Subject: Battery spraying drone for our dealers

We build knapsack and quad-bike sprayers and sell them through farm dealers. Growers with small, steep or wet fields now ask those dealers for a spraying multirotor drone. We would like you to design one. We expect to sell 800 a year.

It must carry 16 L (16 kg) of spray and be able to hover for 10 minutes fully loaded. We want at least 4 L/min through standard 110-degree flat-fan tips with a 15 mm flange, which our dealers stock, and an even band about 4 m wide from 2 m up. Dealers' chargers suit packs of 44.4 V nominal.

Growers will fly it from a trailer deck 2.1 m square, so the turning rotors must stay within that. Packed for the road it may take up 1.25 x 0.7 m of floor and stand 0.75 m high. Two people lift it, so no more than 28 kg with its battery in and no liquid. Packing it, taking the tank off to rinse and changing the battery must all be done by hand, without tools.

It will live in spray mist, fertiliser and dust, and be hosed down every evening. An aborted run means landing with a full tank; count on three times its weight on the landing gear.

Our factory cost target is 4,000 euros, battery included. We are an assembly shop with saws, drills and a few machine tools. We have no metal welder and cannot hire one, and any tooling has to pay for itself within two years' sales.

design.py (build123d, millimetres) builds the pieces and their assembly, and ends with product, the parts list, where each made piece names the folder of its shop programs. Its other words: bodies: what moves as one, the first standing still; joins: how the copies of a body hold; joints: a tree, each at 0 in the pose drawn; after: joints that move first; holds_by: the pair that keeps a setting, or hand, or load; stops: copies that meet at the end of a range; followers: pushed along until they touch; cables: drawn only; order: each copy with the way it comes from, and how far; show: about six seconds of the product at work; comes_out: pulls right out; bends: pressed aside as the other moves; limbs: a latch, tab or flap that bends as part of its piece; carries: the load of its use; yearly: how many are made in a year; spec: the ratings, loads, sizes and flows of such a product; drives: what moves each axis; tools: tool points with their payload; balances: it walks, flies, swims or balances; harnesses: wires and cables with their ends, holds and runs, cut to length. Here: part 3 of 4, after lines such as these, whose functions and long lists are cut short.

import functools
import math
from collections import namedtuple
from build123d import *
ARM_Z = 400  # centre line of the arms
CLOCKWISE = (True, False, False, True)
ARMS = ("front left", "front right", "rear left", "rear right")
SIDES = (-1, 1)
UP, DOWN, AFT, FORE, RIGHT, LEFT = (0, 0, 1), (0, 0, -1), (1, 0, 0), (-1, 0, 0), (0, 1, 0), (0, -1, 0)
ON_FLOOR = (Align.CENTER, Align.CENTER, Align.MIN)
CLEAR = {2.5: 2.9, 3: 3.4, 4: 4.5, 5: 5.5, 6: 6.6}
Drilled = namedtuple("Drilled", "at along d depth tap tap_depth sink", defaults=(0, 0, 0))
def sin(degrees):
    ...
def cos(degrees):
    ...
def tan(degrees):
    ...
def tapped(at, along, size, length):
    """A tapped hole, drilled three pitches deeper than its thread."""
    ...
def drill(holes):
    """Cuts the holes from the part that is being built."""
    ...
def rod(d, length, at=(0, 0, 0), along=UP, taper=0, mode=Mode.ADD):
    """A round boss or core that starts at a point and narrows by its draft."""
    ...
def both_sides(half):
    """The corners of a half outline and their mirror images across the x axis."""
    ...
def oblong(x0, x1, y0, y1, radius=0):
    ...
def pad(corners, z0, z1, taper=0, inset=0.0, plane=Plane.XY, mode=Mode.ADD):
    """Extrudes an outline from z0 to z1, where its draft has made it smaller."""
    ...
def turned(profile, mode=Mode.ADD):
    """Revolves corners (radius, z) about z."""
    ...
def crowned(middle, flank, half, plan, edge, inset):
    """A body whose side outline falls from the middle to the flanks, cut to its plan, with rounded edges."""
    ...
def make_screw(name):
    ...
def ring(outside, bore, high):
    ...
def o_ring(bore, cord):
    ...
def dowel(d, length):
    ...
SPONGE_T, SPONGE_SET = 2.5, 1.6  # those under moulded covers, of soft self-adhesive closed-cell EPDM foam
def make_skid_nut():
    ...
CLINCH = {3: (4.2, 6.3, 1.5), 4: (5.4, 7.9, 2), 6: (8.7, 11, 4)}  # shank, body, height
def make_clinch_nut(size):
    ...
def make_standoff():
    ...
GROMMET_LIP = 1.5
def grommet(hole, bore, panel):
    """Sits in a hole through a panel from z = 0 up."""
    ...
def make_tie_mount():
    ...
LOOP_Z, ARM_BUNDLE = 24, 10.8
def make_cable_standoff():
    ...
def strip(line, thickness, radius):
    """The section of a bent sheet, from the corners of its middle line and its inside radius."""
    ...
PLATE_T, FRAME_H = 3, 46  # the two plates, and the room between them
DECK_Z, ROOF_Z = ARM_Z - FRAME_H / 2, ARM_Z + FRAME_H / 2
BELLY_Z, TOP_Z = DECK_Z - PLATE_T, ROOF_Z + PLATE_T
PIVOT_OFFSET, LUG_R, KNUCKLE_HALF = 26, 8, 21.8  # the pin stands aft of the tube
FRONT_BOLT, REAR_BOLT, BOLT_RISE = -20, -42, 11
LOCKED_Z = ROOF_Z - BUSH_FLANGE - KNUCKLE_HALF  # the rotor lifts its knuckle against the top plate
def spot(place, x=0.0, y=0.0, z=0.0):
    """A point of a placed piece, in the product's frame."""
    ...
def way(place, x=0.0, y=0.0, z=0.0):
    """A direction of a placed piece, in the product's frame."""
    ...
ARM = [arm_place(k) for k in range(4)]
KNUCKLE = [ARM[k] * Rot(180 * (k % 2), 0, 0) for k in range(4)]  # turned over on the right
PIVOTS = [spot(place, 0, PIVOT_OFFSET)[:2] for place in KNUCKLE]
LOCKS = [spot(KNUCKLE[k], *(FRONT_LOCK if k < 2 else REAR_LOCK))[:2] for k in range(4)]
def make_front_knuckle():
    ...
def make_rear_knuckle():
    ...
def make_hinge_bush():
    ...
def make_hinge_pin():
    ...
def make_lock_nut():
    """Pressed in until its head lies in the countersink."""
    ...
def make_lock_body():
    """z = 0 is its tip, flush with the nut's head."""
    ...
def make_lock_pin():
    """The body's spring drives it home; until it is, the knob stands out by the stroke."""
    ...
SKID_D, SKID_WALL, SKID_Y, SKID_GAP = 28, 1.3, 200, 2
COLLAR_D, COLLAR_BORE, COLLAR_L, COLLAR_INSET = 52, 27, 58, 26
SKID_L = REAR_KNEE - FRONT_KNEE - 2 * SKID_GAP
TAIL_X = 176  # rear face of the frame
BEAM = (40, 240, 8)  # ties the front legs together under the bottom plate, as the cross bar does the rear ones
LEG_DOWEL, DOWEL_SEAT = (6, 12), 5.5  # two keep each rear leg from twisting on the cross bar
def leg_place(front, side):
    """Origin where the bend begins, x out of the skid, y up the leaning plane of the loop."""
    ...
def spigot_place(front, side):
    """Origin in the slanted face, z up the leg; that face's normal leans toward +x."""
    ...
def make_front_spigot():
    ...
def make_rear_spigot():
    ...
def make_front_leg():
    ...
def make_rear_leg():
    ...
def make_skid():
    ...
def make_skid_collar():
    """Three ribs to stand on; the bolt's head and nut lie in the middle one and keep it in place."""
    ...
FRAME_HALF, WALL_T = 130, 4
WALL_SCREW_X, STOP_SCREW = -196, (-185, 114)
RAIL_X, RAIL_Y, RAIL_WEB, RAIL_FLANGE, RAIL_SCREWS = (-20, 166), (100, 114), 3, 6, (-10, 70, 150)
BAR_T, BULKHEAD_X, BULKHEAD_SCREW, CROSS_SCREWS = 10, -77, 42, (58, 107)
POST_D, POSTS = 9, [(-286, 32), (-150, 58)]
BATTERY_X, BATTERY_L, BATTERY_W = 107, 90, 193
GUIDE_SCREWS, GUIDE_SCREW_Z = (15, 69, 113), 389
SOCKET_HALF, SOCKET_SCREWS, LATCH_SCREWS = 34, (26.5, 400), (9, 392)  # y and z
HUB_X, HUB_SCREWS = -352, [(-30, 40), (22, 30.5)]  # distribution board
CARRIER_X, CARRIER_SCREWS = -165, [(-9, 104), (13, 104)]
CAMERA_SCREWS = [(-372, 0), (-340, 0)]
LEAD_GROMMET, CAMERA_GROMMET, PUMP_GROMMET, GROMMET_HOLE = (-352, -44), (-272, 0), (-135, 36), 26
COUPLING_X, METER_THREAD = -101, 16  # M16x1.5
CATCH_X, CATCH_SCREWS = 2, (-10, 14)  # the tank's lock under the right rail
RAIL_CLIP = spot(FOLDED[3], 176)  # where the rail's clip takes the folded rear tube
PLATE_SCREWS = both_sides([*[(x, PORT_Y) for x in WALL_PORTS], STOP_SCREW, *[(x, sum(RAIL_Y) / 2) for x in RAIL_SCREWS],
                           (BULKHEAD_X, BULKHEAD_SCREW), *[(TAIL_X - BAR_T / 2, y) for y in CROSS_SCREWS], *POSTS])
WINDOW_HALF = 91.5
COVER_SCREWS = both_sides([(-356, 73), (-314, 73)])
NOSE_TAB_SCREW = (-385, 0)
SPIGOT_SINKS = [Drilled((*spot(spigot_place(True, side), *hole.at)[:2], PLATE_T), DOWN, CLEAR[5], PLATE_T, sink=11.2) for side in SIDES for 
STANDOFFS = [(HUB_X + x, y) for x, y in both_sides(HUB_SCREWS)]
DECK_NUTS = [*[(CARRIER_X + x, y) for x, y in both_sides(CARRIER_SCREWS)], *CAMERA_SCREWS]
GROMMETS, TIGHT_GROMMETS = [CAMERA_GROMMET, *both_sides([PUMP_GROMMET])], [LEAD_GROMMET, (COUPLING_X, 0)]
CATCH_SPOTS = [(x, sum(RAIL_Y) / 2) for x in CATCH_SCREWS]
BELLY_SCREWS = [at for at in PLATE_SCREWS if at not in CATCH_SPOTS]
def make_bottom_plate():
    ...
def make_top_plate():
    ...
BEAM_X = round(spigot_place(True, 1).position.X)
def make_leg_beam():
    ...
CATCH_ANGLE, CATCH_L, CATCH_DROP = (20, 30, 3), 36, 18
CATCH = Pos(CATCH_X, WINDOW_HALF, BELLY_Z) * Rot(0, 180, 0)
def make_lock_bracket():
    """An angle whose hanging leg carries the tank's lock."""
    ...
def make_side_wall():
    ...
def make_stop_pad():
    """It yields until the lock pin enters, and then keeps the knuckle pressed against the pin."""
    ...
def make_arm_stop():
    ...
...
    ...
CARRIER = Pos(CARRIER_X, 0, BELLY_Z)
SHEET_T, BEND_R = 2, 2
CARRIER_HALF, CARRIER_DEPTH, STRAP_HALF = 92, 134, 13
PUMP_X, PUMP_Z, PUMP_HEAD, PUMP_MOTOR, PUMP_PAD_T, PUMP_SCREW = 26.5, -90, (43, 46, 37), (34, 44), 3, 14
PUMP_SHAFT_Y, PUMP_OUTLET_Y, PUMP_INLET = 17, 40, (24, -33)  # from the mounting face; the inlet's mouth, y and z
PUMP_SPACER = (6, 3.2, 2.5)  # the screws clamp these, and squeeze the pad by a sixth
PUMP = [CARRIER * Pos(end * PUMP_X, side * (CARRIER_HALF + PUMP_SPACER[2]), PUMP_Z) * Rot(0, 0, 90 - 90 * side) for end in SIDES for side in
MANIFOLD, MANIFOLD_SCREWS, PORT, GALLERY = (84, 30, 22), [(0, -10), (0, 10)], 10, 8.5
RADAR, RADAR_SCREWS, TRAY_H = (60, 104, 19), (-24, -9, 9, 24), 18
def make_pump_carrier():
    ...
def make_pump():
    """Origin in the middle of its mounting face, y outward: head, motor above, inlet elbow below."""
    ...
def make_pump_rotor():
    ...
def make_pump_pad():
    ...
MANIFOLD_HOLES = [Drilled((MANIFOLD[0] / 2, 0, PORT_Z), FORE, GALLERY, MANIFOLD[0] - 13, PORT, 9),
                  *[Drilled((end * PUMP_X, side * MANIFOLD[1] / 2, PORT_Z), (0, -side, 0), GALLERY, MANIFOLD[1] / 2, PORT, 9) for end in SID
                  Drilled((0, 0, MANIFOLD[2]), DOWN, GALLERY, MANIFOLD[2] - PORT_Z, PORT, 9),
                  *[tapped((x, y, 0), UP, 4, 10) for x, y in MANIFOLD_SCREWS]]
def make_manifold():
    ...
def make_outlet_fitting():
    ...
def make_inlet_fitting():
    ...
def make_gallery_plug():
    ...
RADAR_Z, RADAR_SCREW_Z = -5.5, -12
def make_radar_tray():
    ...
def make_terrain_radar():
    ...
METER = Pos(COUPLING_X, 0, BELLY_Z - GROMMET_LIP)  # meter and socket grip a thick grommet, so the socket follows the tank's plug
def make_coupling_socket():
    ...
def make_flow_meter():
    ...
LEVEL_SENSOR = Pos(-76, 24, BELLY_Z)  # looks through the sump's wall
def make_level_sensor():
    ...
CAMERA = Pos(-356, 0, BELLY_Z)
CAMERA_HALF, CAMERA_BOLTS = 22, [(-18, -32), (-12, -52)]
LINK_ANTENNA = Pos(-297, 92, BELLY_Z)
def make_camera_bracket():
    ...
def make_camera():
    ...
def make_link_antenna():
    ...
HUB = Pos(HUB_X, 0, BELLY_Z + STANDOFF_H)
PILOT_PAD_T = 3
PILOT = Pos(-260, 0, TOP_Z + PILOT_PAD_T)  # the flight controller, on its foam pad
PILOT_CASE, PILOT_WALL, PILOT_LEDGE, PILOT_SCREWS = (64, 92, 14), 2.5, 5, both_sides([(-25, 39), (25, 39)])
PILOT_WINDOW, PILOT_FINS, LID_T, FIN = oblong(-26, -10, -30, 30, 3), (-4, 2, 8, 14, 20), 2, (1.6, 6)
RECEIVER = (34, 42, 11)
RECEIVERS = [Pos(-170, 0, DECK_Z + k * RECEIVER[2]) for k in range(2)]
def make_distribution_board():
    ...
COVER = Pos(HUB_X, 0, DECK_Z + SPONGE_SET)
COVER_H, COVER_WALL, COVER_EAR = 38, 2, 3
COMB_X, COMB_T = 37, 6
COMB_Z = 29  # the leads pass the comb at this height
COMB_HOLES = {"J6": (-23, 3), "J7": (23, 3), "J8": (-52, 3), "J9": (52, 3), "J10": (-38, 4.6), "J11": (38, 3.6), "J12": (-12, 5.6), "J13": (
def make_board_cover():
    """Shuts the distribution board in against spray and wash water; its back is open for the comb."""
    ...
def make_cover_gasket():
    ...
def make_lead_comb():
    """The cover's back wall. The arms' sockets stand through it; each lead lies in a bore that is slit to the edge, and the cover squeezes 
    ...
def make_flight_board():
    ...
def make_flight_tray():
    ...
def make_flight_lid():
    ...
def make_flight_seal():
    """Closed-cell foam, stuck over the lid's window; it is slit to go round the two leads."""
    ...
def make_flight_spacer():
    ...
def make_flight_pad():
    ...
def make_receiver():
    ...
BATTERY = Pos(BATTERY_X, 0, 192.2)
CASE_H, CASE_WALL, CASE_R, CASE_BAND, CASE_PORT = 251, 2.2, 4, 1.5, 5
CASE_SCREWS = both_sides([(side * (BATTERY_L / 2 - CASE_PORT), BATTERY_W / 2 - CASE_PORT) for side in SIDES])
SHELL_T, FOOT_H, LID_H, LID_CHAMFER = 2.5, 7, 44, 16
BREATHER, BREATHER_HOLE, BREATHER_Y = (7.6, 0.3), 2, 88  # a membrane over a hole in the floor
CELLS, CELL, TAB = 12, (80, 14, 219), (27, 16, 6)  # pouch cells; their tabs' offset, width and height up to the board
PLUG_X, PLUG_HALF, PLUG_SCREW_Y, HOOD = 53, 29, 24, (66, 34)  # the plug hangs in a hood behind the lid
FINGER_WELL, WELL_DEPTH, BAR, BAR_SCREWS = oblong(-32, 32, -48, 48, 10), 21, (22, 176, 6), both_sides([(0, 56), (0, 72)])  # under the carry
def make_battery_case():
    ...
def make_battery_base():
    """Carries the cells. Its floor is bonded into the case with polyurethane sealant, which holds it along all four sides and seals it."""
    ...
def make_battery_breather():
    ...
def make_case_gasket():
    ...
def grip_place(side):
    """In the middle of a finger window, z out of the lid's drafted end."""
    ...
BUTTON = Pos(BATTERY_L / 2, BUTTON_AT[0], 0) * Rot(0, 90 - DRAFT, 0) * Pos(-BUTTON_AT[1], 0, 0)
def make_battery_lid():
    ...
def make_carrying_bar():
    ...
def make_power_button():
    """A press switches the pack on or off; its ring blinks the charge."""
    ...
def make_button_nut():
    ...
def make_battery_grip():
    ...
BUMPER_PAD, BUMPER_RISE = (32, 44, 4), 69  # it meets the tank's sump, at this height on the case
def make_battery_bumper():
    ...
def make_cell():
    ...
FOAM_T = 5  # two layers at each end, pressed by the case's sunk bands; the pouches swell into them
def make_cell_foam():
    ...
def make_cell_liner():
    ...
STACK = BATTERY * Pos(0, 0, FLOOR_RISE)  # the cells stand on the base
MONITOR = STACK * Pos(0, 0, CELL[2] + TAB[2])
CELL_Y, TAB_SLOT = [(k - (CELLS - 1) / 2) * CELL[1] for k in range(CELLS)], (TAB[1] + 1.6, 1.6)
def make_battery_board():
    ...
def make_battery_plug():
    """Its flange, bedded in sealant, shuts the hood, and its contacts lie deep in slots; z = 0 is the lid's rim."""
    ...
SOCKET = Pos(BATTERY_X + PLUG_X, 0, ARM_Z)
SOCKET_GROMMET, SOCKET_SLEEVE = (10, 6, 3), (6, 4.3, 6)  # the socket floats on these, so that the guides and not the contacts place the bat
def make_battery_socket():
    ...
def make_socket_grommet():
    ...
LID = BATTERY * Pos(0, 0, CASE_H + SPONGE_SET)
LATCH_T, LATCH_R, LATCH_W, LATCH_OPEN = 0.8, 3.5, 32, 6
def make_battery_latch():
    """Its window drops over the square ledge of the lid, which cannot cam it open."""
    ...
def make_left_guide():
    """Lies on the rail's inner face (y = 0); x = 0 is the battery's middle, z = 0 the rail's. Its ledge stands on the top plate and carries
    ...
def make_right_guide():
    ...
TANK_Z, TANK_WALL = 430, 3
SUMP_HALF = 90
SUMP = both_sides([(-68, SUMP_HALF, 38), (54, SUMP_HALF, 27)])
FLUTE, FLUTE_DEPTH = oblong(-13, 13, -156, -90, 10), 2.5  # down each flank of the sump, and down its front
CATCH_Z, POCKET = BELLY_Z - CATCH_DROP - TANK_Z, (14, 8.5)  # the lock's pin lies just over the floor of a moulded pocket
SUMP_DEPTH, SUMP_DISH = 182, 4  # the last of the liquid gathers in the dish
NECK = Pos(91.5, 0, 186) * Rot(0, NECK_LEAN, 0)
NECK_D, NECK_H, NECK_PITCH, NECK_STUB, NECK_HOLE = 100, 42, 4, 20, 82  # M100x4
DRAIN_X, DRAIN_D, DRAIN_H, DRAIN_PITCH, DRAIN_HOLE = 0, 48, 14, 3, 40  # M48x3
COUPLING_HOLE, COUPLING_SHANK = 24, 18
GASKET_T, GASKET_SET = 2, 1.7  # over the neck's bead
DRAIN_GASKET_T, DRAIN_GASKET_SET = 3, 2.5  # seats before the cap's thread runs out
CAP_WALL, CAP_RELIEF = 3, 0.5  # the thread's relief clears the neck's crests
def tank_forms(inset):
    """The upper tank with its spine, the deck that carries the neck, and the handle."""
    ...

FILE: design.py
@functools.cache
def tank_body(inset=0.0):
    """The tank's outside, or with the wall as inset its room."""
    upper, deck, handle = tank_forms(inset)
    with BuildPart(mode=Mode.PRIVATE) as sump:
        pad(SUMP, inset + SUMP_DISH - SUMP_DEPTH, 30, inset=inset)
        fillet(sump.edges().group_by(Axis.Z)[0], 26 - inset)
        pad(oblong(-48, 38, -50, 50, 30), inset + 10 - SUMP_DEPTH, inset - SUMP_DEPTH, taper=35, inset=inset * tan(27.5))
        fillet(sump.edges().group_by(Axis.Z)[0], 6 - inset)
        for wall in (Plane.XZ.offset(SUMP_HALF), Plane((0, SUMP_HALF, 0), FORE, RIGHT), Plane((SUMP[0][0], 0, 0), LEFT, FORE)):
            pad(FLUTE, -inset, -inset - FLUTE_DEPTH, taper=60, inset=-inset * tan(15), plane=wall, mode=Mode.SUBTRACT)
        rod(POCKET[0] + 2 * inset, POCKET[1] + inset, (CATCH_X, SUMP_HALF, CATCH_Z + 3.5), LEFT, taper=3, mode=Mode.SUBTRACT)
    with BuildPart(mode=Mode.PRIVATE) as body:
        add(upper)
        add(sump.part)
        fillet(body.edges(Select.NEW), 3 + inset)
        add([deck, handle])
    return body.part


def make_tank():
    upper, deck, handle = tank_forms(TANK_WALL - 0.5)
    with BuildPart() as tank:
        add(tank_body())
        add(tank_body(TANK_WALL), mode=Mode.SUBTRACT)
        add((upper & deck) + (handle & (upper + deck)), mode=Mode.SUBTRACT)  # the melt runs thin over the roots of deck and handle
        drill([Drilled((NECK * Pos(0, 0, NECK_STUB + 1)).position, -NECK.z_axis.direction, NECK_HOLE, TANK_WALL + 2),
               Drilled((DRAIN_X, 0, -SUMP_DEPTH), UP, DRAIN_HOLE, TANK_WALL + 1),
               Drilled((COUPLING_X, 0, 0), UP, COUPLING_HOLE, TANK_WALL + 1)])
    return tank.part


NECK_PLAY, NECK_PILOT, NECK_BEAD = 0.4, 2, 0.6  # a narrow bead round the bore lets a hand squeeze the gasket


def welded_neck(d, high, hole):
    """A threaded ring that is spin-welded on the tank, centred by a pilot in its opening."""
    bore, pilot, rim = hole / 2 - NECK_PILOT, (hole - NECK_PLAY) / 2, high - NECK_BEAD
    with BuildPart() as neck:  # not moulded with the tank
        turned([(bore, -TANK_WALL), (pilot, -TANK_WALL), (pilot, 0), (d / 2, 0), (d / 2, rim - 1), (d / 2 - 1, rim),
                (bore + 2 * NECK_BEAD, rim), (bore + NECK_BEAD, high), (bore, high)])
    return neck.part


def make_filler_neck():
    return welded_neck(NECK_D, NECK_H - NECK_STUB, NECK_HOLE)


def make_drain_neck():
    return welded_neck(DRAIN_D, DRAIN_H, DRAIN_HOLE)


def cap_moulding(neck_d, pitch, skirt, vent):
    """A cap whose ceiling is z = 0, with grip ribs round its skirt."""
    r, core = neck_d / 2, (neck_d - pitch) / 2 - 0.6
    with BuildPart(mode=Mode.PRIVATE) as cap:
        turned([(0, 0), (core, 0), (core + skirt * tan(0.6), -skirt), (r + CAP_WALL + 0.7, -skirt), (r + CAP_WALL, CAP_WALL, 2.5), (0, CAP_WALL)])
        with Locations((0, 0, -skirt)), PolarLocations(r + CAP_WALL - 0.4, 8, 22.5):
            Cone(1.6, 0.9, skirt, align=ON_FLOOR)
        if vent:
            Hole(vent / 2)
    return cap.part


def screw_cap(neck_d, pitch, skirt, vent=0):
    with BuildPart() as cap:
        add(cap_moulding(neck_d, pitch, skirt, vent))
        rod(neck_d, skirt, along=DOWN, mode=Mode.SUBTRACT)
        rod(neck_d + CAP_RELIEF, 1.5 * pitch, along=DOWN, mode=Mode.SUBTRACT)
    return cap.part


FILLER_SKIRT, DRAIN_SKIRT, VENT_D = 22, 13, 8


def make_filler_cap():
    return screw_cap(NECK_D, NECK_PITCH, FILLER_SKIRT, VENT_D)


def make_drain_cap():
    return screw_cap(DRAIN_D, DRAIN_PITCH, DRAIN_SKIRT)


def make_filler_gasket():
    return ring(NECK_D - 1, NECK_HOLE - 10, GASKET_T)


def make_drain_gasket():
    return ring(DRAIN_D - 1, DRAIN_HOLE - 10, DRAIN_GASKET_T)


def make_cap_vent():
    with BuildPart() as vent:
        turned([(1.5, -2), (VENT_D / 2 - 0.5, -2), (VENT_D / 2 + 0.6, 0), (VENT_D / 2, 0), (VENT_D / 2, CAP_WALL), (7, CAP_WALL), (6, CAP_WALL + 1), (1.5, CAP_WALL + 1)])
    return vent.part


STRAINER_H = 46


def make_strainer():
    """Stands on the drain cap. With that off, the hose's arch lets it out through the neck, to be fitted or rinsed."""
    with BuildPart() as strainer:
        turned([(0, 0), (14, 0), (14, 32), (8, 36), (8, STRAINER_H), (4, STRAINER_H), (4, 35), (12.5, 31), (12.5, 2), (0, 2)])
        with Locations((0, 0, 16)), PolarLocations(13, 12):
            Box(4, 3, 24, mode=Mode.SUBTRACT)
    return strainer.part


PLUG_TOP = 16


def make_tank_coupling():
    """The pick-up hose is pushed on outside the tank, and goes in ahead of it through the rubber bush, behind which its barb catches."""
    r, inside = COUPLING_SHANK / 2 + 0.2, TANK_WALL + GROMMET_LIP
    with BuildPart() as plug:
        turned([(4, -32), (6, -32), (8, -28), (8, -GROMMET_LIP - 2), (14, -GROMMET_LIP - 2), (14, -GROMMET_LIP), (r, -GROMMET_LIP), (r, inside), (r + 0.8, inside),
                (8, PLUG_TOP), (4, PLUG_TOP)])
    return plug.part


# ---------------------------------------------------------------- nose (z = 0 is the arms' centre line)
NOSE_WALL, NOSE_FLARE = 3, 4  # the cheeks widen aft by this angle
NOSE_SCREW = (-197, 133, 38)
NOSE_TIP, NOSE_RAKE = (-428, 34), 22  # the front face leans back below the tip
NOSE_PULL = NOSE_RAKE + 1  # the mould opens forward of upright by this angle


def nose_front(z):
    return NOSE_TIP[0] + (NOSE_TIP[1] - z) * tan(NOSE_RAKE), z


def nose_cheek(x):
    return x, NOSE_SCREW[1] + (x - NOSE_SCREW[0]) * tan(NOSE_FLARE)


NOSE_MIDDLE = [(*nose_front(-80), 10), (-140, -80, 10), (-140, 124, 10), (-300, 82, 600), (*nose_front(38), 9)]
NOSE_FLANK = [(*nose_front(-80), 10), (-140, -80, 10), (-140, 101, 10), (-300, 57, 600), (*nose_front(16), 9)]
NOSE_PLAN = [(-450, 28), (*nose_cheek(-322), 330), nose_cheek(-130)]
RIDGE_MIDDLE = [(-404, 14, 7), (-146, 14, 7), (-146, 149, 7), (-300, 100, 600), (-417, 44, 7)]
RIDGE_FLANK = [(-404, 14, 7), (-146, 14, 7), (-146, 145, 7), (-300, 96, 600), (-416, 41, 7)]
RIDGE_PLAN = [(-450, 22), (-130, 66)]
NOSE_HEM = [(-460, -48), (-307, -36, 5), (-298, 28, 6), (-230, 30), (-170, 31), (-120, 31), (-120, -90), (-460, -90)]  # open below this line
NOSE_BACK = [(-217, 64, 10), (-180, 130), (-180, 160), (-120, 160)]  # and open toward the tank
SCOOP, SCOOP_DEPTH = [(-390, -36, 4), (-348, -33, 10), (-343, -14, 15), (-380, 19, 6), (-411, 19, 4)], 1.2  # sunk panels in the cheeks
NOSE_FRONT_SCREW = -8  # its height


def nose_screws():
    """Planes on the outside of the nose, z outward: both cheeks and the front."""
    x, z = nose_front(NOSE_FRONT_SCREW)
    return [*[Plane((NOSE_SCREW[0], side * NOSE_SCREW[1], NOSE_SCREW[2]), UP, (-sin(NOSE_FLARE), side * cos(NOSE_FLARE), 0)) for side in SIDES],
            Plane((x, 0, z), RIGHT, (-cos(NOSE_RAKE), 0, -sin(NOSE_RAKE)))]


NOSE_HOLES = [Drilled(tuple(plane.origin), tuple(-plane.z_dir), CLEAR[3], NOSE_WALL + 1) for plane in nose_screws()]


@functools.cache
def nose_body(inset=0.0):
    with BuildPart(mode=Mode.PRIVATE) as body:
        add(crowned(NOSE_MIDDLE, NOSE_FLANK, 145, NOSE_PLAN, 6, inset))
        add(crowned(RIDGE_MIDDLE, RIDGE_FLANK, 70, RIDGE_PLAN, 5, inset))
    return body.part


def nose_opening():
    with BuildPart(mode=Mode.PRIVATE) as opening:
        pad(NOSE_HEM, -160, 160, plane=Plane.XZ)
        pad(both_sides(NOSE_BACK), -90, 170)
    return opening.part


def nose_scoop(side):
    with BuildPart(mode=Mode.PRIVATE) as scoop:
        pad(SCOOP, -side * 30, -side * 170, plane=Plane.XZ)
        pad(both_sides(NOSE_PLAN), -60, 60, inset=SCOOP_DEPTH, mode=Mode.SUBTRACT)
    return scoop.part


def make_nose():
    with BuildPart() as nose:
        add(nose_body())
        add(nose_body(NOSE_WALL), mode=Mode.SUBTRACT)
        add([nose_opening(), *map(nose_scoop, SIDES)], mode=Mode.SUBTRACT)
        drill(NOSE_HOLES)
    return nose.part


BRACKET_W = 12


def cheek_bracket_place(side):
    """On the top plate under a cheek screw, x outward, the upright against the nose's inside."""
    cheek = nose_screws()[side > 0]
    foot = cheek.origin - cheek.z_dir * NOSE_WALL
    return Plane((foot.X, foot.Y, TOP_Z), cheek.z_dir, UP).location


CHEEK_LINE, CHEEK_FOOT = [(-22, 1), (-1, 1), (-1, 19)], -15
TAB_HEEL = nose_front(BELLY_Z - 1 - ARM_Z)[0] + (NOSE_WALL + 1) / cos(NOSE_RAKE) - NOSE_TAB_SCREW[0]
TAB_LINE = [(5.5, 1), (TAB_HEEL, 1), (TAB_HEEL - 28 * sin(NOSE_RAKE), 1 + 28 * cos(NOSE_RAKE))]
NOSE_TAB = Pos(*NOSE_TAB_SCREW, BELLY_Z - SHEET_T)


def make_cheek_bracket():
    with BuildPart() as bracket:
        pad(strip(CHEEK_LINE, SHEET_T, BEND_R), -BRACKET_W / 2, BRACKET_W / 2, plane=Plane.XZ)
        drill([Drilled((CHEEK_FOOT, 0, 0), UP, CLEAR[3], SHEET_T), Drilled((0, 0, ARM_Z + NOSE_SCREW[2] - TOP_Z), FORE, CLINCH[3][0], SHEET_T)])
    return bracket.part


CHEEK_TAPS = [tapped((*spot(cheek_bracket_place(side), CHEEK_FOOT)[:2], PLATE_T), DOWN, 3, PLATE_T + 1) for side in SIDES]


def make_nose_tab():
    screw = nose_screws()[2]
    with BuildPart() as bracket:
        pad(strip(TAB_LINE, SHEET_T, BEND_R), -BRACKET_W / 2, BRACKET_W / 2, plane=Plane.XZ)
        drill([Drilled((0, 0, 0), UP, CLEAR[3], SHEET_T), Drilled(screw.origin + Vector(0, 0, ARM_Z) - NOSE_TAB.position, -screw.z_dir, CLINCH[3][0], 6)])
    return bracket.part


# ---------------------------------------------------------------- places
HERE = Location()
FLIP = Rot(180, 0, 0)
TANK = Pos(0, 0, TANK_Z)
FILLER = TANK * NECK * Pos(0, 0, NECK_H + GASKET_SET)
DRAIN = TANK * Pos(DRAIN_X, 0, -SUMP_DEPTH - DRAIN_H - DRAIN_GASKET_SET) * FLIP
MOTOR = [place * Pos(0, 0, POD_TOP) for place in POD]

PIVOT = [place * Rot(0, 0, turn) * Pos(BLADE_PIVOT, 0, BELL_TOP + HUB_T) for place in PROP for turn in (0, 180)]
BRANCH = [place * Rot(0, 0, turn) for place in YOKE for turn in (0, 180)]
TIP = [place * NOZZLE * Pos(0, 0, -NOZZLE_L - TIP_GASKET) * Rot(0, 0, FAN_SKEW) for place in BRANCH]
ANTENNA = [place * Pos(ANTENNA_U, 0, 0) for place in ARM[2:]]
BUMPER = [place * Pos(BUMPER_U, 0, 0) * Rot(side * turn, 0, 0) for place, side in zip(ARM[2:], SIDES) for turn in (90, -90)]  # inner and outer half
RAIL_CLIPS = [Pos(RAIL_CLIP[0], side * RAIL_Y[1], RAIL_CLIP[2]) * Rot(-90 * side, 0, 0) for side in SIDES]
LOCK = [*[Pos(x, y, DECK_Z) for x, y in LOCKS], Pos(CATCH_X, WINDOW_HALF, BELLY_Z - CATCH_DROP) * Rot(90, 0, 0)]  # four arms and the tank
SOCKET_SEATS = [SOCKET * Pos(SOCKET_SLEEVE[2], side * SOCKET_SCREWS[0], 0) * Rot(0, -90, 0) for side in SIDES]  # on the cross bar's front face
COMB = COVER * Plane.YZ.offset(COMB_X).location
COLLAR = [leg_place(front, side) * Pos(-COLLAR_INSET, 0, 0) * Rot(0, -90, 0) for side in SIDES for front in (True, False)]
STRAP = CARRIER * Pos(0, 0, -CARRIER_DEPTH)
BLOCK = STRAP * Pos(0, 0, SHEET_T)
LATCH = Pos(TAIL_X + LATCH_T / 2, 0, LATCH_SCREWS[1])
NOSE_SEATS = [Pos(0, 0, ARM_Z) * plane.location for plane in nose_screws()]
BELLY_TIES = [Pos(x, y, BELLY_Z - BEAM[2] * (x == BEAM_X)) * Rot(0, 0, turn) * FLIP
              for x, y, turn in ((169.5, -82, 90), (92, -107, 0), (22, -107, 0), (-75, -110, -10), (-160, -68, -22), (BEAM_X, -44, -5))]
ARM_TIES = [Pos(x, side * y, DECK_Z) * Rot(0, 0, side * turn) for x, y, turn in ((-262, 30, 50), (-205, 52, 25)) for side in SIDES]
COAX_TIES = [Pos(x, side * 40, DECK_Z) * Rot(0, 0, 90) for side in SIDES for x in (-113, -99)]
LOOM_TIES = [Pos(-224, side * 26, DECK_Z) for side in SIDES]
TIES = BELLY_TIES + ARM_TIES[2:] + COAX_TIES + LOOM_TIES
HOSE_SEAL = [place for k in range(4) for place in (ARM[k] * Pos(HOSE_SLOTS[k // 2], 0, 0), POD[k] * Pos(HOSE_OUT, 0, 0) * Rot(0, 0, 180))]
BUNG = [place * Pos(BUNG_U[k // 2], 0, 0) * Rot(0, 90, 0) for k, place in enumerate(ARM)]


def facing(place, at, outward):
    """A place whose z points outward from a face: for screw heads, nuts and fittings."""
    return place * Plane(at, z_dir=outward).location


if __name__ == "__main__":
    side_wall, arm_stop, frame_post, tank_pad, standoff, tie_mount = make_side_wall(), make_arm_stop(), make_frame_post(), make_tank_pad(), make_standoff(), make_tie_mount()
    hinge_pin, hinge_bush, pin_washer, lock_body, lock_pin = make_hinge_pin(), make_hinge_bush(), ring(10, 5.3, 1), make_lock_body(), make_lock_pin()
    deck_grommet, tight_grommet, socket_grommet = grommet(GROMMET_HOLE, GROMMET_HOLE - 4, PLATE_T), grommet(GROMMET_HOLE, METER_THREAD, PLATE_T), make_socket_grommet()
    nut_m3, nut_m4, nut_m6, lock_nut, skid_nut = make_clinch_nut(3), make_clinch_nut(4), make_clinch_nut(6), make_lock_nut(), make_skid_nut()
    blade_ring, pump_spacer, socket_sleeve, socket_washer = o_ring(*BLADE_RING), ring(*PUMP_SPACER), ring(*SOCKET_SLEEVE), ring(12, 4.3, 1)
    leg_dowel, mount_dowel, arm_clip, rail_clip = dowel(*LEG_DOWEL), dowel(*MOUNT_DOWEL), make_arm_clip(), make_rail_clip()
    housing_gasket, stop_pad = make_housing_gasket(), make_stop_pad()
    front_leg, rear_leg, front_spigot, rear_spigot, skid, skid_collar = make_front_leg(), make_rear_leg(), make_front_spigot(), make_rear_spigot(), make_skid(), make_skid_collar()
    front_knuckle, rear_knuckle, front_tube, rear_tube, motor_mount = make_front_knuckle(), make_rear_knuckle(), make_front_tube(), make_rear_tube(), make_motor_mount()
    housing, speed_controller, heat_pad, phase_seal, tube_bung = make_controller_housing(), make_speed_controller(), make_heat_pad(), make_phase_seal(), make_tube_bung()
    motor_base, stator, magnet_ring, motor_bell, motor_shaft = make_motor_base(), make_stator(), make_magnet_ring(), make_motor_bell(), make_motor_shaft()
    bearing_outer, bearing_inner, bearing_spacer, retainer = make_bearing_outer(), make_bearing_inner(), make_bearing_spacer(), make_shaft_retainer()
    blade_hub, blade_strap, blade_sleeve, blade_washer, blade_cw, blade_ccw = make_blade_hub(), make_blade_strap(), make_blade_sleeve(), make_blade_washer(), make_blade_cw(), make_blade_ccw()
    lamp_housing, lamp_lens, lamp_board, lamp_seal = make_lamp_housing(), make_lamp_lens(), make_lamp_board(), make_lamp_seal()
    nozzle_stem, drip_valve, yoke_tube, nozzle_body = make_nozzle_stem(), make_drip_valve(), make_yoke_tube(), make_nozzle_body()
    tip_strainer, spray_tip, nozzle_cap, hose_seal = make_tip_strainer(), make_spray_tip(), make_nozzle_cap(), make_hose_seal()
    bumper_half, antenna_saddle, whip_holder, rtk_antenna, whip_antenna = make_bumper_half(), make_antenna_saddle(), make_whip_holder(), make_rtk_antenna(), make_whip_antenna()
    pump, pump_shaft, pump_pad, outlet_fitting = make_pump(), make_pump_rotor(), make_pump_pad(), make_outlet_fitting()
    flight_spacer, cheek_bracket, cable_standoff = make_flight_spacer(), make_cheek_bracket(), make_cable_standoff()
    cell, cell_foam, cell_liner, battery_grip = make_cell(), make_cell_foam(), make_cell_liner(), make_battery_grip()
    root = Pos(0, 0, SHIM_T + ROOT_T / 2)

    assembly = Compound(children=[
        Pos(0, 0, BELLY_Z) * make_bottom_plate(),  # Bottom plate-1
        Pos(0, 0, ROOF_Z) * make_top_plate(),  # Top plate-1
        *[Pos(0, side * FRAME_HALF, ARM_Z) * Rot(90 - 90 * side, 0, 0) * side_wall for side in SIDES],  # Side wall
        *[Pos(0, 0, ARM_Z) * Rot(90 - 90 * side, 0, 0) * arm_stop for side in SIDES],  # Arm stop
        Pos(0, -RAIL_Y[1], ARM_Z) * make_left_rail(),  # Left rail-1
        Pos(0, RAIL_Y[1], ARM_Z) * make_right_rail(),  # Right rail-1
        Pos(BULKHEAD_X, 0, ARM_Z) * make_bulkhead(),  # Bulkhead-1
        Pos(TAIL_X - BAR_T / 2, 0, ARM_Z) * make_cross_bar(),  # Cross bar-1
        *[Pos(x, y, ARM_Z) * frame_post for x, y in both_sides(POSTS)],  # Frame post
        *[Pos(x, y, BELLY_Z) * FLIP * make_screw("ISO7380 M4x10") for x, y in BELLY_SCREWS],  # Belly screw
        *[Pos(x, y, TOP_Z) * make_screw("ISO7380 M4x10") for x, y in PLATE_SCREWS],  # Roof screw
        *[facing(HERE, (WALL_SCREW_X, side * FRAME_HALF, ARM_Z + z * BOLT_RISE), (0, side, 0)) * make_screw("ISO7380 M4x10") for side in SIDES for z in SIDES],  # Stop screw
        *[place * stop_pad for place in STOP_PADS],  # Stop pad
        *[place * lock_nut for place in LOCK],  # Lock nut
        *[place * lock_body for place in LOCK],  # Lock body
        *[place * lock_pin for place in LOCK],  # Lock pin
        CATCH * make_lock_bracket(),  # Lock bracket-1
        *[Pos(x, y, BELLY_Z - CATCH_ANGLE[2]) * FLIP * make_screw("ISO7380 M4x12") for x, y in CATCH_SPOTS],  # Lock bracket screw
        *[place * rail_clip for place in RAIL_CLIPS],  # Rail clip
        *[place * Pos(0, 0, RAIL_CLIP_T) * make_screw("ISO7380 M4x10") for place in RAIL_CLIPS],  # Clip screw
        *[place * Pos(0, 0, -RAIL_WEB) * FLIP * skid_nut for place in RAIL_CLIPS],  # Clip nut
        *[Pos(x, y, DECK_Z) * nut_m4 for x, y in DECK_NUTS],  # Deck nut
        *[Pos(x, y, BELLY_Z) * standoff for x, y in STANDOFFS],  # Standoff
        *[Pos(x, y, BELLY_Z) * deck_grommet for x, y in GROMMETS],  # Grommet
        *[Pos(x, y, BELLY_Z) * tight_grommet for x, y in TIGHT_GROMMETS],  # Tight grommet
        *[place * tie_mount for place in TIES],  # Tie mount
        *[place * cable_standoff for place in ARM_TIES[:2]],  # Cable standoff
        *[Pos(x, y, TOP_Z) * tank_pad for x, y in both_sides(TANK_PADS)],  # Tank pad
        *[Pos(x, y, TOP_Z) * hinge_pin for x, y in PIVOTS],  # Hinge pin
        *[Pos(x, y, BELLY_Z) * FLIP * pin_washer for x, y in PIVOTS],  # Pin washer
        *[Pos(x, y, BELLY_Z - 1) * FLIP * make_screw("ISO7380 M5x10") for x, y in PIVOTS],  # Pin screw

        *[leg_place(True, side) * front_leg for side in SIDES],  # Front leg
        *[leg_place(False, side) * rear_leg for side in SIDES],  # Rear leg
        *[spigot_place(True, side) * front_spigot for side in SIDES],  # Front spigot
        *[spigot_place(False, side) * rear_spigot for side in SIDES],  # Rear spigot
        *[leg_place(True, side) * Pos(-SKID_GAP - SKID_L / 2, 0, 0) * skid for side in SIDES],  # Skid
        *[place * skid_collar for place in COLLAR],  # Skid collar
        *[facing(place, (SKID_D / 2, 0, 0), AFT) * make_screw("ISO4762 M4x35") for place in COLLAR],  # Skid bolt
        *[facing(place, (-SKID_D / 2, 0, 0), FORE) * skid_nut for place in COLLAR],  # Skid nut
        Pos(BEAM_X, 0, BELLY_Z - BEAM[2] / 2) * make_leg_beam(),  # Leg beam-1
        *[Pos(0, 0, BELLY_Z) * Pos(hole.at) * make_screw("ISO10642 M5x20") for hole in SPIGOT_SINKS],  # Front leg screw
        *[facing(HERE, (TAIL_X - BAR_T, y, z), FORE) * make_screw("ISO7380 M6x20") for y, z in REAR_LEG_SCREWS],  # Rear leg screw
        *[facing(HERE, (TAIL_X + DOWEL_SEAT, y, z), FORE) * leg_dowel for y, z in LEG_DOWELS],  # Leg dowel

        *[place * front_knuckle for place in KNUCKLE[:2]],  # Front knuckle
        *[place * rear_knuckle for place in KNUCKLE[2:]],  # Rear knuckle
        *[facing(HERE, (x, y, LOCKED_Z + side * KNUCKLE_HALF), (0, 0, side)) * hinge_bush for x, y in PIVOTS for side in SIDES],  # Hinge bush
        *[place * front_tube for place in ARM[:2]],  # Front tube
        *[place * rear_tube for place in ARM[2:]],  # Rear tube
        *[facing(KNUCKLE[k], (FRONT_BOLT if k < 2 else REAR_BOLT, -KNUCKLE_HALF, side * BOLT_RISE), LEFT) * make_screw("ISO7380 M4x45") for k in range(4) for side in SIDES],  # Tube bolt
        *[place * tube_bung for place in BUNG],  # Tube bung
        *[place * hose_seal for place in HOSE_SEAL],  # Hose seal
        *[place * motor_mount for place in POD],  # Motor mount
        *[facing(place, (x, -CLAMP_HALF, CLAMP_Z), LEFT) * make_screw("ISO4762 M4x18") for place in POD for x in CLAMP_SCREWS],  # Clamp screw
        *[place * Pos(MOUNT_DOWEL_X, 0, POD_FLOOR) * FLIP * mount_dowel for place in POD],  # Mount dowel
        *[place * Pos(0, 0, POD_FLOOR) * housing_gasket for place in POD],  # Housing gasket
        *[place * housing for place in POD],  # Controller housing
        *[place * Pos(x, y, POD_FLOOR - 3) * FLIP * make_screw("ISO4762 M3x10") for place in POD for x, y in POD_SCREWS],  # Housing screw
        *[place * Pos(0, 0, ESC_Z) * speed_controller for place in POD],  # Speed controller
        *[place * Pos(x, y, ESC_Z) * FLIP * make_screw("ISO7380 M3x6") for place in POD for x, y in ESC_SCREWS],  # Controller screw
        *[place * Pos(0, 0, PEDESTAL_Z - HEAT_PAD_T) * heat_pad for place in POD],  # Heat pad
        *[place * Pos(PHASE_X, 0, 0) * phase_seal for place in MOTOR],  # Phase seal
        *[place * motor_base for place in MOTOR],  # Motor base
        *[place * Pos(x, y, -POD_ROOF) * FLIP * make_screw("ISO10642 M4x10") for place in MOTOR for x, y in MOTOR_SCREWS],  # Motor screw
        *[place * Pos(0, 0, FLANGE_H) * stator for place in MOTOR],  # Stator
        *[place * Pos(0, 0, z) * bearing_outer for place in MOTOR for z in (LOWER_BEARING, UPPER_BEARING)],  # Bearing outer ring
        *[place * Pos(0, 0, z) * bearing_inner for place in MOTOR for z in (LOWER_BEARING, UPPER_BEARING)],  # Bearing inner ring
        *[place * Pos(0, 0, LOWER_BEARING + BEARING_W) * bearing_spacer for place in MOTOR],  # Bearing spacer
        *[place * Pos(0, 0, YOKE_Z) * magnet_ring for place in PROP],  # Magnet ring
        *[place * motor_bell for place in PROP],  # Motor bell
        *[place * motor_shaft for place in PROP],  # Motor shaft
        *[place * Pos(0, 0, LOWER_BEARING) * FLIP * retainer for place in PROP],  # Shaft retainer
        *[place * Pos(0, 0, LOWER_BEARING - RETAINER[2]) * FLIP * make_screw("ISO7380 M5x10") for place in PROP],  # Shaft screw
        *[place * Pos(0, 0, BELL_TOP) * blade_hub for place in PROP],  # Blade hub
        *[place * Pos(x, y, BELL_TOP + HUB_T - HUB_POCKET[1]) * make_screw("ISO7380 M4x12") for place in PROP for x, y in PROP_SCREWS],  # Hub screw
        *[place * blade_sleeve for place in PIVOT],  # Blade sleeve
        *[place * Pos(0, 0, z) * blade_washer for place in PIVOT for z in (0, SLEEVE[2] - SHIM_T)],  # Blade washer
        *[place * Pos(0, 0, (ROOT_T - RING_GROOVE + SLEEVE[2]) / 2) * blade_ring for place in PIVOT],  # Blade ring
        *[place * root * blade_cw for k, place in enumerate(PIVOT) if CLOCKWISE[k // 2]],  # Blade CW
        *[place * root * blade_ccw for k, place in enumerate(PIVOT) if not CLOCKWISE[k // 2]],  # Blade CCW
        *[place * Pos(0, 0, BELL_TOP + HUB_T + SLEEVE[2]) * blade_strap for place in PROP],  # Blade strap
        *[place * Pos(0, 0, SLEEVE[2] + STRAP_T) * make_screw("ISO7380 M6x20") for place in PIVOT],  # Blade bolt

        *[place * lamp_housing for place in LAMP],  # Lamp housing
        *[place * Pos(0, 0, LAMP_BOARD_Z) * lamp_board for place in LAMP],  # Lamp board
        *[place * Pos(0, 0, LAMP_BOARD_Z + BOARD_T) * lamp_lens for place in LAMP],  # Lamp lens
        *[place * Pos(0, 0, LENS_SEAT + LAMP_GLAND[1] - LAMP_SEAL[1] / 2) * lamp_seal for place in LAMP],  # Lamp seal
        *[place * Pos(side * LAMP_SCREW_Y, CLAMP_Z, LAMP_WALL) * make_screw("ISO7380 M3x8") for place in LAMP for side in SIDES],  # Lamp screw
        *[place * nozzle_stem for place in STEM],  # Nozzle stem
        *[place * Pos(x, y, -STEM_FLANGE) * FLIP * make_screw("ISO7380 M3x8") for place in STEM for x, y in STEM_SCREWS],  # Stem screw
        *[facing(place, (VALVE_GROOVE / 2 + 9.5, 0, STEM_HOLE.at[2]), AFT) * make_screw("TAPPING 2.2x9.5") for place in STEM],  # Yoke screw
        *[place * drip_valve for place in YOKE],  # Anti-drip valve
        *[place * yoke_tube for place in BRANCH],  # Yoke tube
        *[place * NOZZLE * nozzle_body for place in BRANCH],  # Nozzle body
        *[place * tip_strainer for place in TIP],  # Tip strainer
        *[place * spray_tip for place in TIP],  # Spray tip
        *[place * Pos(0, 0, -TIP_FLANGE) * nozzle_cap for place in TIP],  # Nozzle cap
        *[place * bumper_half for place in BUMPER[::2]],  # Bumper half
        *[place * arm_clip for place in BUMPER[1::2]],  # Arm clip
        *[place * Pos(0, side * CLIP_SCREW_Y, CLIP_GAP + CLIP_WALL) * make_screw("TAPPING 2.9x13") for place in BUMPER[1::2] for side in SIDES],  # Bumper screw
        *[place * antenna_saddle for place in ANTENNA],  # Antenna saddle
        *[place * FLIP * whip_holder for place in ANTENNA],  # Whip holder
        *[place * turn * Pos(0, -CLIP_SCREW_Y, CLIP_GAP + CLIP_WALL) * make_screw("TAPPING 2.9x13") for place in ANTENNA for turn in (HERE, FLIP)],  # Saddle screw
        *[place * Pos(0, 0, ANTENNA_SEAT) * rtk_antenna for place in ANTENNA],  # RTK antenna
        *[place * FLIP * Pos(0, 0, WHIP_END - WHIP_L) * whip_antenna for place in ANTENNA],  # Whip antenna

        CARRIER * make_pump_carrier(),  # Pump carrier-1
        *[CARRIER * Pos(x, y, -SHEET_T) * FLIP * make_screw("ISO7380 M4x8") for x, y in both_sides(CARRIER_SCREWS)],  # Carrier screw
        *[place * pump for place in PUMP],  # Pump
        *[place * Pos(0, PUMP_SHAFT_Y, PUMP_HEAD[2] / 2) * pump_shaft for place in PUMP],  # Pump rotor
        *[place * Rot(90, 0, 0) * pump_pad for place in PUMP],  # Pump pad
        *[facing(place, (side * PUMP_SCREW, 0, 0), LEFT) * pump_spacer for place in PUMP for side in SIDES],  # Pump spacer
        *[facing(place, (side * PUMP_SCREW, -PUMP_SPACER[2] - SHEET_T, 0), LEFT) * make_screw("ISO4762 M3x10") for place in PUMP for side in SIDES],  # Pump screw
        BLOCK * make_manifold(),  # Manifold-1
        *[facing(BLOCK, hole.at, -Vector(hole.along)) * outlet_fitting for hole in MANIFOLD_HOLES[1:5]],  # Outlet fitting
        BLOCK * Pos(0, 0, MANIFOLD[2]) * make_inlet_fitting(),  # Inlet fitting-1
        facing(BLOCK, MANIFOLD_HOLES[0].at, AFT) * make_gallery_plug(),  # Gallery plug-1
        STRAP * make_radar_tray(),  # Radar tray-1
        *[STRAP * Pos(x, y, -SHEET_T) * FLIP * make_screw("ISO7380 M4x12") for x, y in MANIFOLD_SCREWS],  # Manifold screw
        STRAP * Pos(0, 0, RADAR_Z) * make_terrain_radar(),  # Terrain radar-1
        *[facing(STRAP, (x, side * (RADAR[1] / 2 + SHEET_T), RADAR_SCREW_Z), (0, side, 0)) * make_screw("ISO4762 M3x8") for side in SIDES for x in RADAR_SCREWS],  # Radar screw
        Pos(COUPLING_X, 0, DECK_Z + GROMMET_LIP) * make_coupling_socket(),  # Coupling socket-1
        METER * make_flow_meter(),  # Flow meter-1
        LEVEL_SENSOR * make_level_sensor(),  # Level sensor-1
        CAMERA * make_camera_bracket(),  # Camera bracket-1
        *[Pos(x, y, BELLY_Z - SHEET_T) * FLIP * make_screw("ISO7380 M4x8") for x, y in CAMERA_SCREWS],  # Bracket screw
        CAMERA * make_camera(),  # Camera-1
        *[facing(CAMERA, (x, side * (CAMERA_HALF + SHEET_T), z), (0, side, 0)) * make_screw("ISO7380 M3x8") for side in SIDES for x, z in CAMERA_BOLTS],  # Camera screw
        LINK_ANTENNA * make_link_antenna(),  # Link antenna-1
        LINK_ANTENNA * Pos(0, 0, PLATE_T) * nut_m6,  # Antenna nut-1

        HUB * make_distribution_board(),  # Distribution board-1
        *[HUB * Pos(x, y, BOARD_T) * make_screw("ISO7380 M3x6") for x, y in both_sides(HUB_SCREWS)],  # Board screw
        COVER * Pos(0, 0, -SPONGE_SET) * make_cover_gasket(),  # Cover gasket-1
        COMB * make_lead_comb(),  # Lead comb-1
        COVER * make_board_cover(),  # Board cover-1
        *[Pos(x, y, COVER.position.Z + COVER_EAR) * make_screw("ISO7380 M3x10") for x, y in COVER_SCREWS],  # Cover screw
        *[Pos(x, y, BELLY_Z) * FLIP * nut_m3 for x, y in COVER_SCREWS],  # Cover nut
        RECEIVERS[0] * make_receiver(),  # Radio receiver-1
        RECEIVERS[1] * make_receiver(),  # RTK receiver-1
        PILOT * Pos(0, 0, -PILOT_PAD_T) * make_flight_pad(),  # Flight pad-1
        PILOT * make_flight_tray(),  # Flight tray-1
        PILOT * Pos(0, 0, PILOT_LEDGE) * make_flight_board(),  # Flight board-1
        *[PILOT * Pos(x, y, PILOT_LEDGE + BOARD_T) * flight_spacer for x, y in PILOT_SCREWS],  # Flight spacer
        PILOT * Pos(0, 0, PILOT_CASE[2]) * make_flight_lid(),  # Flight lid-1
        PILOT * Pos(0, 0, PILOT_CASE[2] + LID_T) * make_flight_seal(),  # Flight seal-1
        *[PILOT * Pos(x, y, PILOT_CASE[2] + LID_T) * make_screw("ISO7380 M3x16") for x, y in PILOT_SCREWS],  # Flight screw
        Pos(0, 0, ARM_Z) * make_nose(),  # Nose-1
        *[cheek_bracket_place(side) * cheek_bracket for side in SIDES],  # Cheek bracket
        *[cheek_bracket_place(side) * Pos(CHEEK_FOOT, 0, SHEET_T) * ring(7, 3.2, 0.5) for side in SIDES],  # Cheek washer
        *[cheek_bracket_place(side) * Pos(CHEEK_FOOT, 0, SHEET_T + 0.5) * make_screw("ISO7380 M3x6") for side in SIDES],  # Cheek screw
        NOSE_TAB * make_nose_tab(),  # Nose tab-1
        NOSE_TAB * Pos(0, 0, SHEET_T + PLATE_T) * nut_m3,  # Tab nut-1
        NOSE_TAB * FLIP * make_screw("ISO7380 M3x8"),  # Tab screw-1
        *[place * Pos(0, 0, -NOSE_WALL - SHEET_T) * FLIP * nut_m3 for place in NOSE_SEATS],  # Nose nut
        *[place * make_screw("ISO7380 M3x8") for place in NOSE_SEATS],  # Nose screw

        Pos(BATTERY_X, -RAIL_Y[0], ARM_Z) * make_left_guide(),  # Left guide-1
        Pos(BATTERY_X, RAIL_Y[0], ARM_Z) * make_right_guide(),  # Right guide-1
        *[facing(HERE, (x, side * RAIL_Y[1], GUIDE_SCREW_Z), (0, side, 0)) * make_screw("TAPPING 4.2x13") for side in SIDES for x in GUIDE_SCREWS],  # Guide screw
        SOCKET * make_battery_socket(),  # Battery socket-1
        *[place * Pos(0, 0, GROMMET_LIP) * socket_grommet for place in SOCKET_SEATS],  # Socket grommet
        *[place * socket_sleeve for place in SOCKET_SEATS],  # Socket sleeve
        *[place * Pos(0, 0, SOCKET_SLEEVE[2]) * socket_washer for place in SOCKET_SEATS],  # Socket washer
        *[place * Pos(0, 0, SOCKET_SLEEVE[2] + 1) * make_screw("ISO7380 M4x14") for place in SOCKET_SEATS],  # Socket screw
        LATCH * make_battery_latch(),  # Battery latch-1
        *[facing(LATCH, (LATCH_T / 2, side * LATCH_SCREWS[0], 0), AFT) * make_screw("ISO7380 M3x8") for side in SIDES],  # Latch screw
        BATTERY * make_battery_case(),  # Battery case-1
        BATTERY * Plane((CASE_BAND - BATTERY_L / 2, 0, BUMPER_RISE), RIGHT, FORE).location * make_battery_bumper(),  # Battery bumper-1
        BATTERY * Pos(0, 0, CASE_H) * make_case_gasket(),  # Case gasket-1
        BATTERY * make_battery_base(),  # Battery base-1
        STACK * Pos(0, BREATHER_Y, 0) * make_battery_breather(),  # Battery breather-1
        *[BATTERY * Pos(x, y, -SHELL_T) * FLIP * make_screw("ISO7380 M3x10") for x, y in CASE_SCREWS],  # Base screw
        *[STACK * Pos(0, y, 0) * cell for y in CELL_Y],  # Cell
        *[STACK * Rot(0, 0, turn) * Plane.XZ.offset(CELLS * CELL[1] / 2 + layer).location * cell_foam for layer in (0, FOAM_T) for turn in (0, 180)],  # Cell foam

        *[STACK * Rot(0, 0, turn) * Plane.XZ.offset(CELL[0] / 2).location * cell_liner for turn in (90, 270)],  # Cell liner
        MONITOR * make_battery_board(),  # Battery board-1
        LID * make_battery_lid(),  # Battery lid-1
        LID * Pos(0, 0, LID_H + BAR[2] / 2) * make_carrying_bar(),  # Carrying bar-1
        *[LID * Pos(x, y, LID_H - SHELL_T) * FLIP * make_screw("ISO7380 M4x8") for x, y in BAR_SCREWS],  # Bar screw
        LID * BUTTON * make_power_button(),  # Power button-1
        LID * BUTTON * Pos(0, 0, -SHELL_T) * FLIP * make_button_nut(),  # Button nut-1
        *[LID * grip_place(side) * battery_grip for side in SIDES],  # Battery grip
        *[LID * Pos(x, y, SHELL_T) * make_screw("ISO7380 M3x10") for x, y in CASE_SCREWS],  # Lid screw
        LID * Pos(PLUG_X, 0, 0) * make_battery_plug(),  # Battery plug-1
        *[LID * Pos(PLUG_X, side * PLUG_SCREW_Y, 0) * FLIP * make_screw("TAPPING 2.9x9.5") for side in SIDES],  # Plug screw

        TANK * make_tank(),  # Tank-1
        TANK * Pos(COUPLING_X, 0, 0) * grommet(COUPLING_HOLE, COUPLING_SHANK, TANK_WALL),  # Tank bush-1
        TANK * Pos(COUPLING_X, 0, 0) * make_tank_coupling(),  # Tank coupling-1
        TANK * NECK * Pos(0, 0, NECK_STUB) * make_filler_neck(),  # Filler neck-1
        TANK * Pos(DRAIN_X, 0, -SUMP_DEPTH) * FLIP * make_drain_neck(),  # Drain neck-1
        FILLER * make_filler_cap(),  # Filler cap-1
        FILLER * FLIP * make_filler_gasket(),  # Filler gasket-1
        FILLER * make_cap_vent(),  # Cap vent-1
        DRAIN * make_drain_cap(),  # Drain cap-1
        DRAIN * FLIP * make_drain_gasket(),  # Drain gasket-1
        DRAIN * FLIP * make_strainer(),  # Strainer-1
    ])


# ---------------------------------------------------------------- wiring: pins of the plugs, from 1 on
VOLTS, HOVER_AMPS, PHASE_AMPS, PUMP_AMPS, PEAK_AMPS = 44.4, 28, 39, 0.6, 275
FLIGHT_LINKS = (["+5V", "+5V", "GND", "GND", "M1", "M2", "M3", "M4", "P1", "P2", "P3", "P4", "TLM", "VOLT", "CURR"],
                ["CANH", "CANL", "GND", "FLOW", "LEVEL", "RC_TX", "RC_RX", "RTK_TX", "RTK_RX"])
UNIT_PINS = {**{f"pump {n}": [f"VPUMP{n}", "GND", f"PULSE{n}"] for n in range(1, 5)}, "radar": ["+5V_RADAR", "CANH", "CANL", "GND"], "flow": ["+5V_WET", "FLOW", "GND"],
             "level": ["+5V_WET", "LEVEL", "GND"], "radio": ["+5V_RADIO", "RC_TX", "RC_RX", "GND"], "rtk": ["+5V_RTK", "RTK_TX", "RTK_RX", "GND"]}
BUTTON_PINS = ["+3V3", "BUTTON", "RING", "GND"]
LOOMS = {"J12": ("pump 1", "pump 3", "radar"), "J13": ("pump 2", "pump 4", "flow", "level"), "J14": ("radio", "rtk")}


# Supply rails
#   VBAT   44.4 V, 115 A in hover and 275 A for seconds: twelve cells, battery board with 250 A of fuses and a transistor switch, blade plug, two AWG4 leads,
#          distribution board. The button on the battery's back works the switch, with the tank in place; the cell monitor opens it over 400 A.
#   VPUMP1 to 4   44.4 V, 0.6 A, each behind a 1.5 A fuse.
#   +5V    1 A, from a converter that feeds only the flight controller.
#   +5V_RADAR, _WET, _RADIO, _RTK   1.5 A in all from a second converter, each behind its own fuse.  +12V and +3V3 are made on the boards that use them.
# Loads
#   each rotor motor   its speed controller, 28 A (68 A for seconds) through a 70 A fuse, an XT90 and two AWG10 in the arm; throttle and telemetry beside them
#   each lamp          12 V, 40 mA, switched by its speed controller
#   each pump          its own driver, 0.6 A and a pulse line, in the left or right loom, by a sealed M8 plug
#   radar and battery on CAN; flow meter, level sensor, radio and RTK receiver on their own ports; the camera on the radio link
# There are no brakes or encoders. The flight controller stops the motors, and the battery's button cuts their supply.
DISTRIBUTOR = "Distribution board-1"
COLOURS = {"VBAT": "red", "VPUMP": "red", "BAT-": "black", "+12V": "red", "+5V": "orange", "GND": "black", "CANH": "yellow", "CANL": "green", "TLM": "yellow"}
UNIT_AMPS = {"radar": 0.4, "flow": 0.02, "level": 0.01, "radio": 0.8, "rtk": 0.2}
RECEIVER_COPIES, SMA_Y = ("Radio receiver-1", "RTK receiver-1"), 13


def end(on, by, place, at, out, row=None):
    return {"on": on, "by": by, "at": spot(place, *at), "out": way(place, *out), **({"row": way(place, *row)} if row else {})}


def tie(place, bundle):
    return {"tie": f"Tie mount-{TIES.index(place) + 1}", "at": spot(place, z=4.2 + bundle / 2), "along": way(place, x=1)}


def wire(net, start, finish, size, amps=0.01):
    colour = next((colour for rail, colour in COLOURS.items() if net.startswith(rail)), "white")
    return [net, start, finish, f"{size} silicone {colour}", amps]


def combed(ref):
    return {"by": "Lead comb-1", "at": spot(COMB, COMB_HOLES[ref][0], COMB_Z, COMB_T / 2), "along": AFT}


def receiver_end(k, by, y):
    return end(RECEIVER_COPIES[k], by, RECEIVERS[k], (-RECEIVER[0] / 2, y, RECEIVER[2] / 2), FORE, RIGHT)


def braided(*via):
    return {"via": list(via), "cover": "braid"}


def sleeved(*via):
    return {"via": list(via), "cover": "sleeve"}


def arm_harness(k):
    """Power and signals to a speed controller; the plugs go on once the leads are through the tube."""
    side, n = SIDES[k % 2], k + 1
    ends = {"power": {"board": DISTRIBUTOR, "ref": f"J{k + 2}", "keyed": "numbered sleeve", "fitted_in_place": True},
            "signal": {"board": DISTRIBUTOR, "ref": f"J{k + 6}", "keyed": "tied to its power lead", "fitted_in_place": True},
            "esc": {"board": f"Speed controller-{n}", "ref": "J1", "out": DOWN, "after": f"Speed controller-{n}"}}
    holds = {"frame": tie(ARM_TIES[k], 10) if k > 1 else {"by": f"Cable standoff-{n}", "at": spot(ARM_TIES[k], z=LOOP_Z), "along": way(ARM_TIES[k], x=1)},
             "bung": {"by": f"Tube bung-{n}", "at": spot(BUNG[k], z=BUNG_L / 2), "along": way(BUNG[k], z=1), "after": f"Tube bung-{n}"}, "comb": combed(f"J{k + 6}")}
    wires = [wire(f"VBAT{n}>VBAT", "power.2", "esc.1", "AWG10", HOVER_AMPS), wire("GND", "power.1", "esc.2", "AWG10", HOVER_AMPS),
             *[wire(net, f"signal.{pin}", f"esc.{pin + 2}", "AWG26") for pin, net in enumerate((f"M{n}>PWM", "GND", "TLM"), 1)]]
    to_esc = [spot(POD[k], -110, 0, 4), spot(POD[k], -64, 0, 4), "esc"]
    if k < 2:
        runs = [["power", 35, "frame"], ["signal", 40, "comb", 56, "frame"], braided("frame", 170, [-232, side * 50, ARM_Z + 4], "bung", 480, *to_esc)]
    else:
        runs = [["power", 90, "frame"], ["signal", 40, "comb", 116, "frame"], braided("frame", 165, "bung", 710, *to_esc)]
    return {"name": f"{ARMS[k]} arm", "after": f"@{ARMS[k]} arm", "ends": ends, "holds": holds, "runs": runs, "wires": wires}


def coax(name, after, antenna, receiver, holds, *run):
    """An antenna's own lead, which gets its plug once it is threaded."""
    return {"name": name, "after": after, "ends": {"antenna": antenna, "receiver": {**receiver, "fitted_in_place": True}}, "holds": holds,
            "runs": [["antenna", *run, "receiver"]],
            "cables": [{"kind": "RG178 coax", "d": COAX_D, "from": "antenna", "to": "receiver"}]}


def taped(x, y, along, d=COAX_D):
    return {"by": "tape", "on": "Bottom plate-1", "at": [x, y, DECK_Z + d / 2 + 0.1], "along": along}


def antenna_leads(k):
    """From the whip and the RTK antenna of a rear arm to their receivers."""
    side, n = SIDES[k % 2], k - 1
    antennas = (("whip", end(f"Whip antenna-{n}", "lead", ANTENNA[k - 2], (0, 0, WHIP_L - WHIP_END), UP), (285, 125, 44)),
                ("RTK antenna", end(f"RTK antenna-{n}", "lead", ANTENNA[k - 2], (0, 0, ANTENNA_SEAT), DOWN), (300, 105, 61)))
    for j, (name, antenna, (inside, loop, tail)) in enumerate(antennas):
        y = -side * SIDES[j] * COAX_Y
        holds = {"bung": {"by": f"Tube bung-{k + 1}", "at": spot(BUNG[k], 0, y, BUNG_L / 2), "along": way(BUNG[k], z=1), "after": f"Tube bung-{k + 1}"},
                 "deck": tie(COAX_TIES[2 * (k % 2) + j], COAX_D)}
        yield coax(f"{ARMS[k]} {name}", f"@{ARMS[k]} arm", antenna,
                   end(RECEIVER_COPIES[j], "SMA", RECEIVERS[j], (RECEIVER[0] / 2, side * SMA_Y, RECEIVER[2] / 2), AFT), holds,
                   inside, spot(ANTENNA[k - 2], -30, y, 0), "bung", loop, "deck", tail)


def pod_harnesses(k):
    esc = f"Speed controller-{k + 1}"
    winding = {**end(f"Stator-{k + 1}", "lead", MOTOR[k], (PHASE_X, 0, FLANGE_H - 2.5), DOWN),
               "pins": {phase: spot(MOTOR[k], x, y, FLANGE_H - 2.5) for phase, (x, y) in zip("UVW", PHASE_LEADS)}}
    return [{"name": f"{ARMS[k]} phases", "after": esc, "ends": {"winding": winding, "esc": {"board": esc, "ref": "J2", "out": UP}},
             "runs": [{"via": ["winding", 12, "esc"], "dressed": True}],
             "wires": [[phase, f"winding.{phase}", f"esc.{pin}", "AWG12 silicone black", PHASE_AMPS] for pin, phase in enumerate("UVW", 1)]},
            {"name": f"{ARMS[k]} lamp", "after": f"@{ARMS[k]} pod",
             "ends": {"esc": {"board": esc, "ref": "J3", "out": DOWN, "after": esc}, "lamp": {"board": f"Lamp board-{k + 1}", "ref": "J1", "out": way(POD[k], x=-1)}},
             "runs": [["esc", 115, spot(POD[k], -24, 0, 6), "lamp"]],
             "wires": [wire(net, f"esc.{pin}", f"lamp.{pin}", "AWG26", 0.04) for pin, net in enumerate(("+12V", "LAMP"), 1)]}]


def loom(name, ref, after, ends, holds, runs):
    pins = [(unit_name, pin, net) for unit_name in LOOMS[ref] for pin, net in enumerate(UNIT_PINS[unit_name], 1)]
    return {"name": name, "after": after, "ends": {"hub": {"board": DISTRIBUTOR, "ref": ref}, **ends}, "holds": {"comb": combed(ref), **holds}, "runs": runs,
            "wires": [wire(net, f"hub.{n}", f"{unit_name}.{pin}", "AWG26", UNIT_AMPS.get(unit_name, PUMP_AMPS) if net.startswith(("VPUMP", "+5V", "GND")) else 0.01)
                      for n, (unit_name, pin, net) in enumerate(pins, 1)]}


def belly_loom(k, sensors, *branches):
    """Down through a grommet to the pumps and sensors of one side."""
    side = SIDES[k]
    pumps = {f"pump {j + 1}": {**end(f"Pump-{j + 1}", "M8 3", PUMP[j], (0, 0.5, PUMP_HEAD[2] / 2 + PUMP_MOTOR[1] - 7), LEFT, UP), "keyed": "by its length"}
             for j in (k, k + 2)}
    holds = {"deck": tie(LOOM_TIES[k], 6), "fork": {"at": [PUMP_GROMMET[0], side * PUMP_GROMMET[1], BELLY_Z - 14], "along": DOWN}}
    trunk = braided("hub", 46, "comb", 105, [-270, side * 14, 409], "deck", 118, [-152, side * 34, 392], "fork")
    return loom(("left loom", "right loom")[k], ("J12", "J13")[k], "Terrain radar-1", {**pumps, **sensors}, holds,
                [trunk, *[sleeved("fork", long, pump) for pump, long in zip(pumps, (75, 40))], *branches])


def hose(name, after, size, start, finish, *run, holds=None):
    return {"name": name, "after": after, "ends": {"a": start, "b": finish}, "holds": holds or {}, "runs": [["a", *run, "b"]],
            "cables": [{"kind": "white PU hose", "d": size, "from": "a", "to": "b"}]}
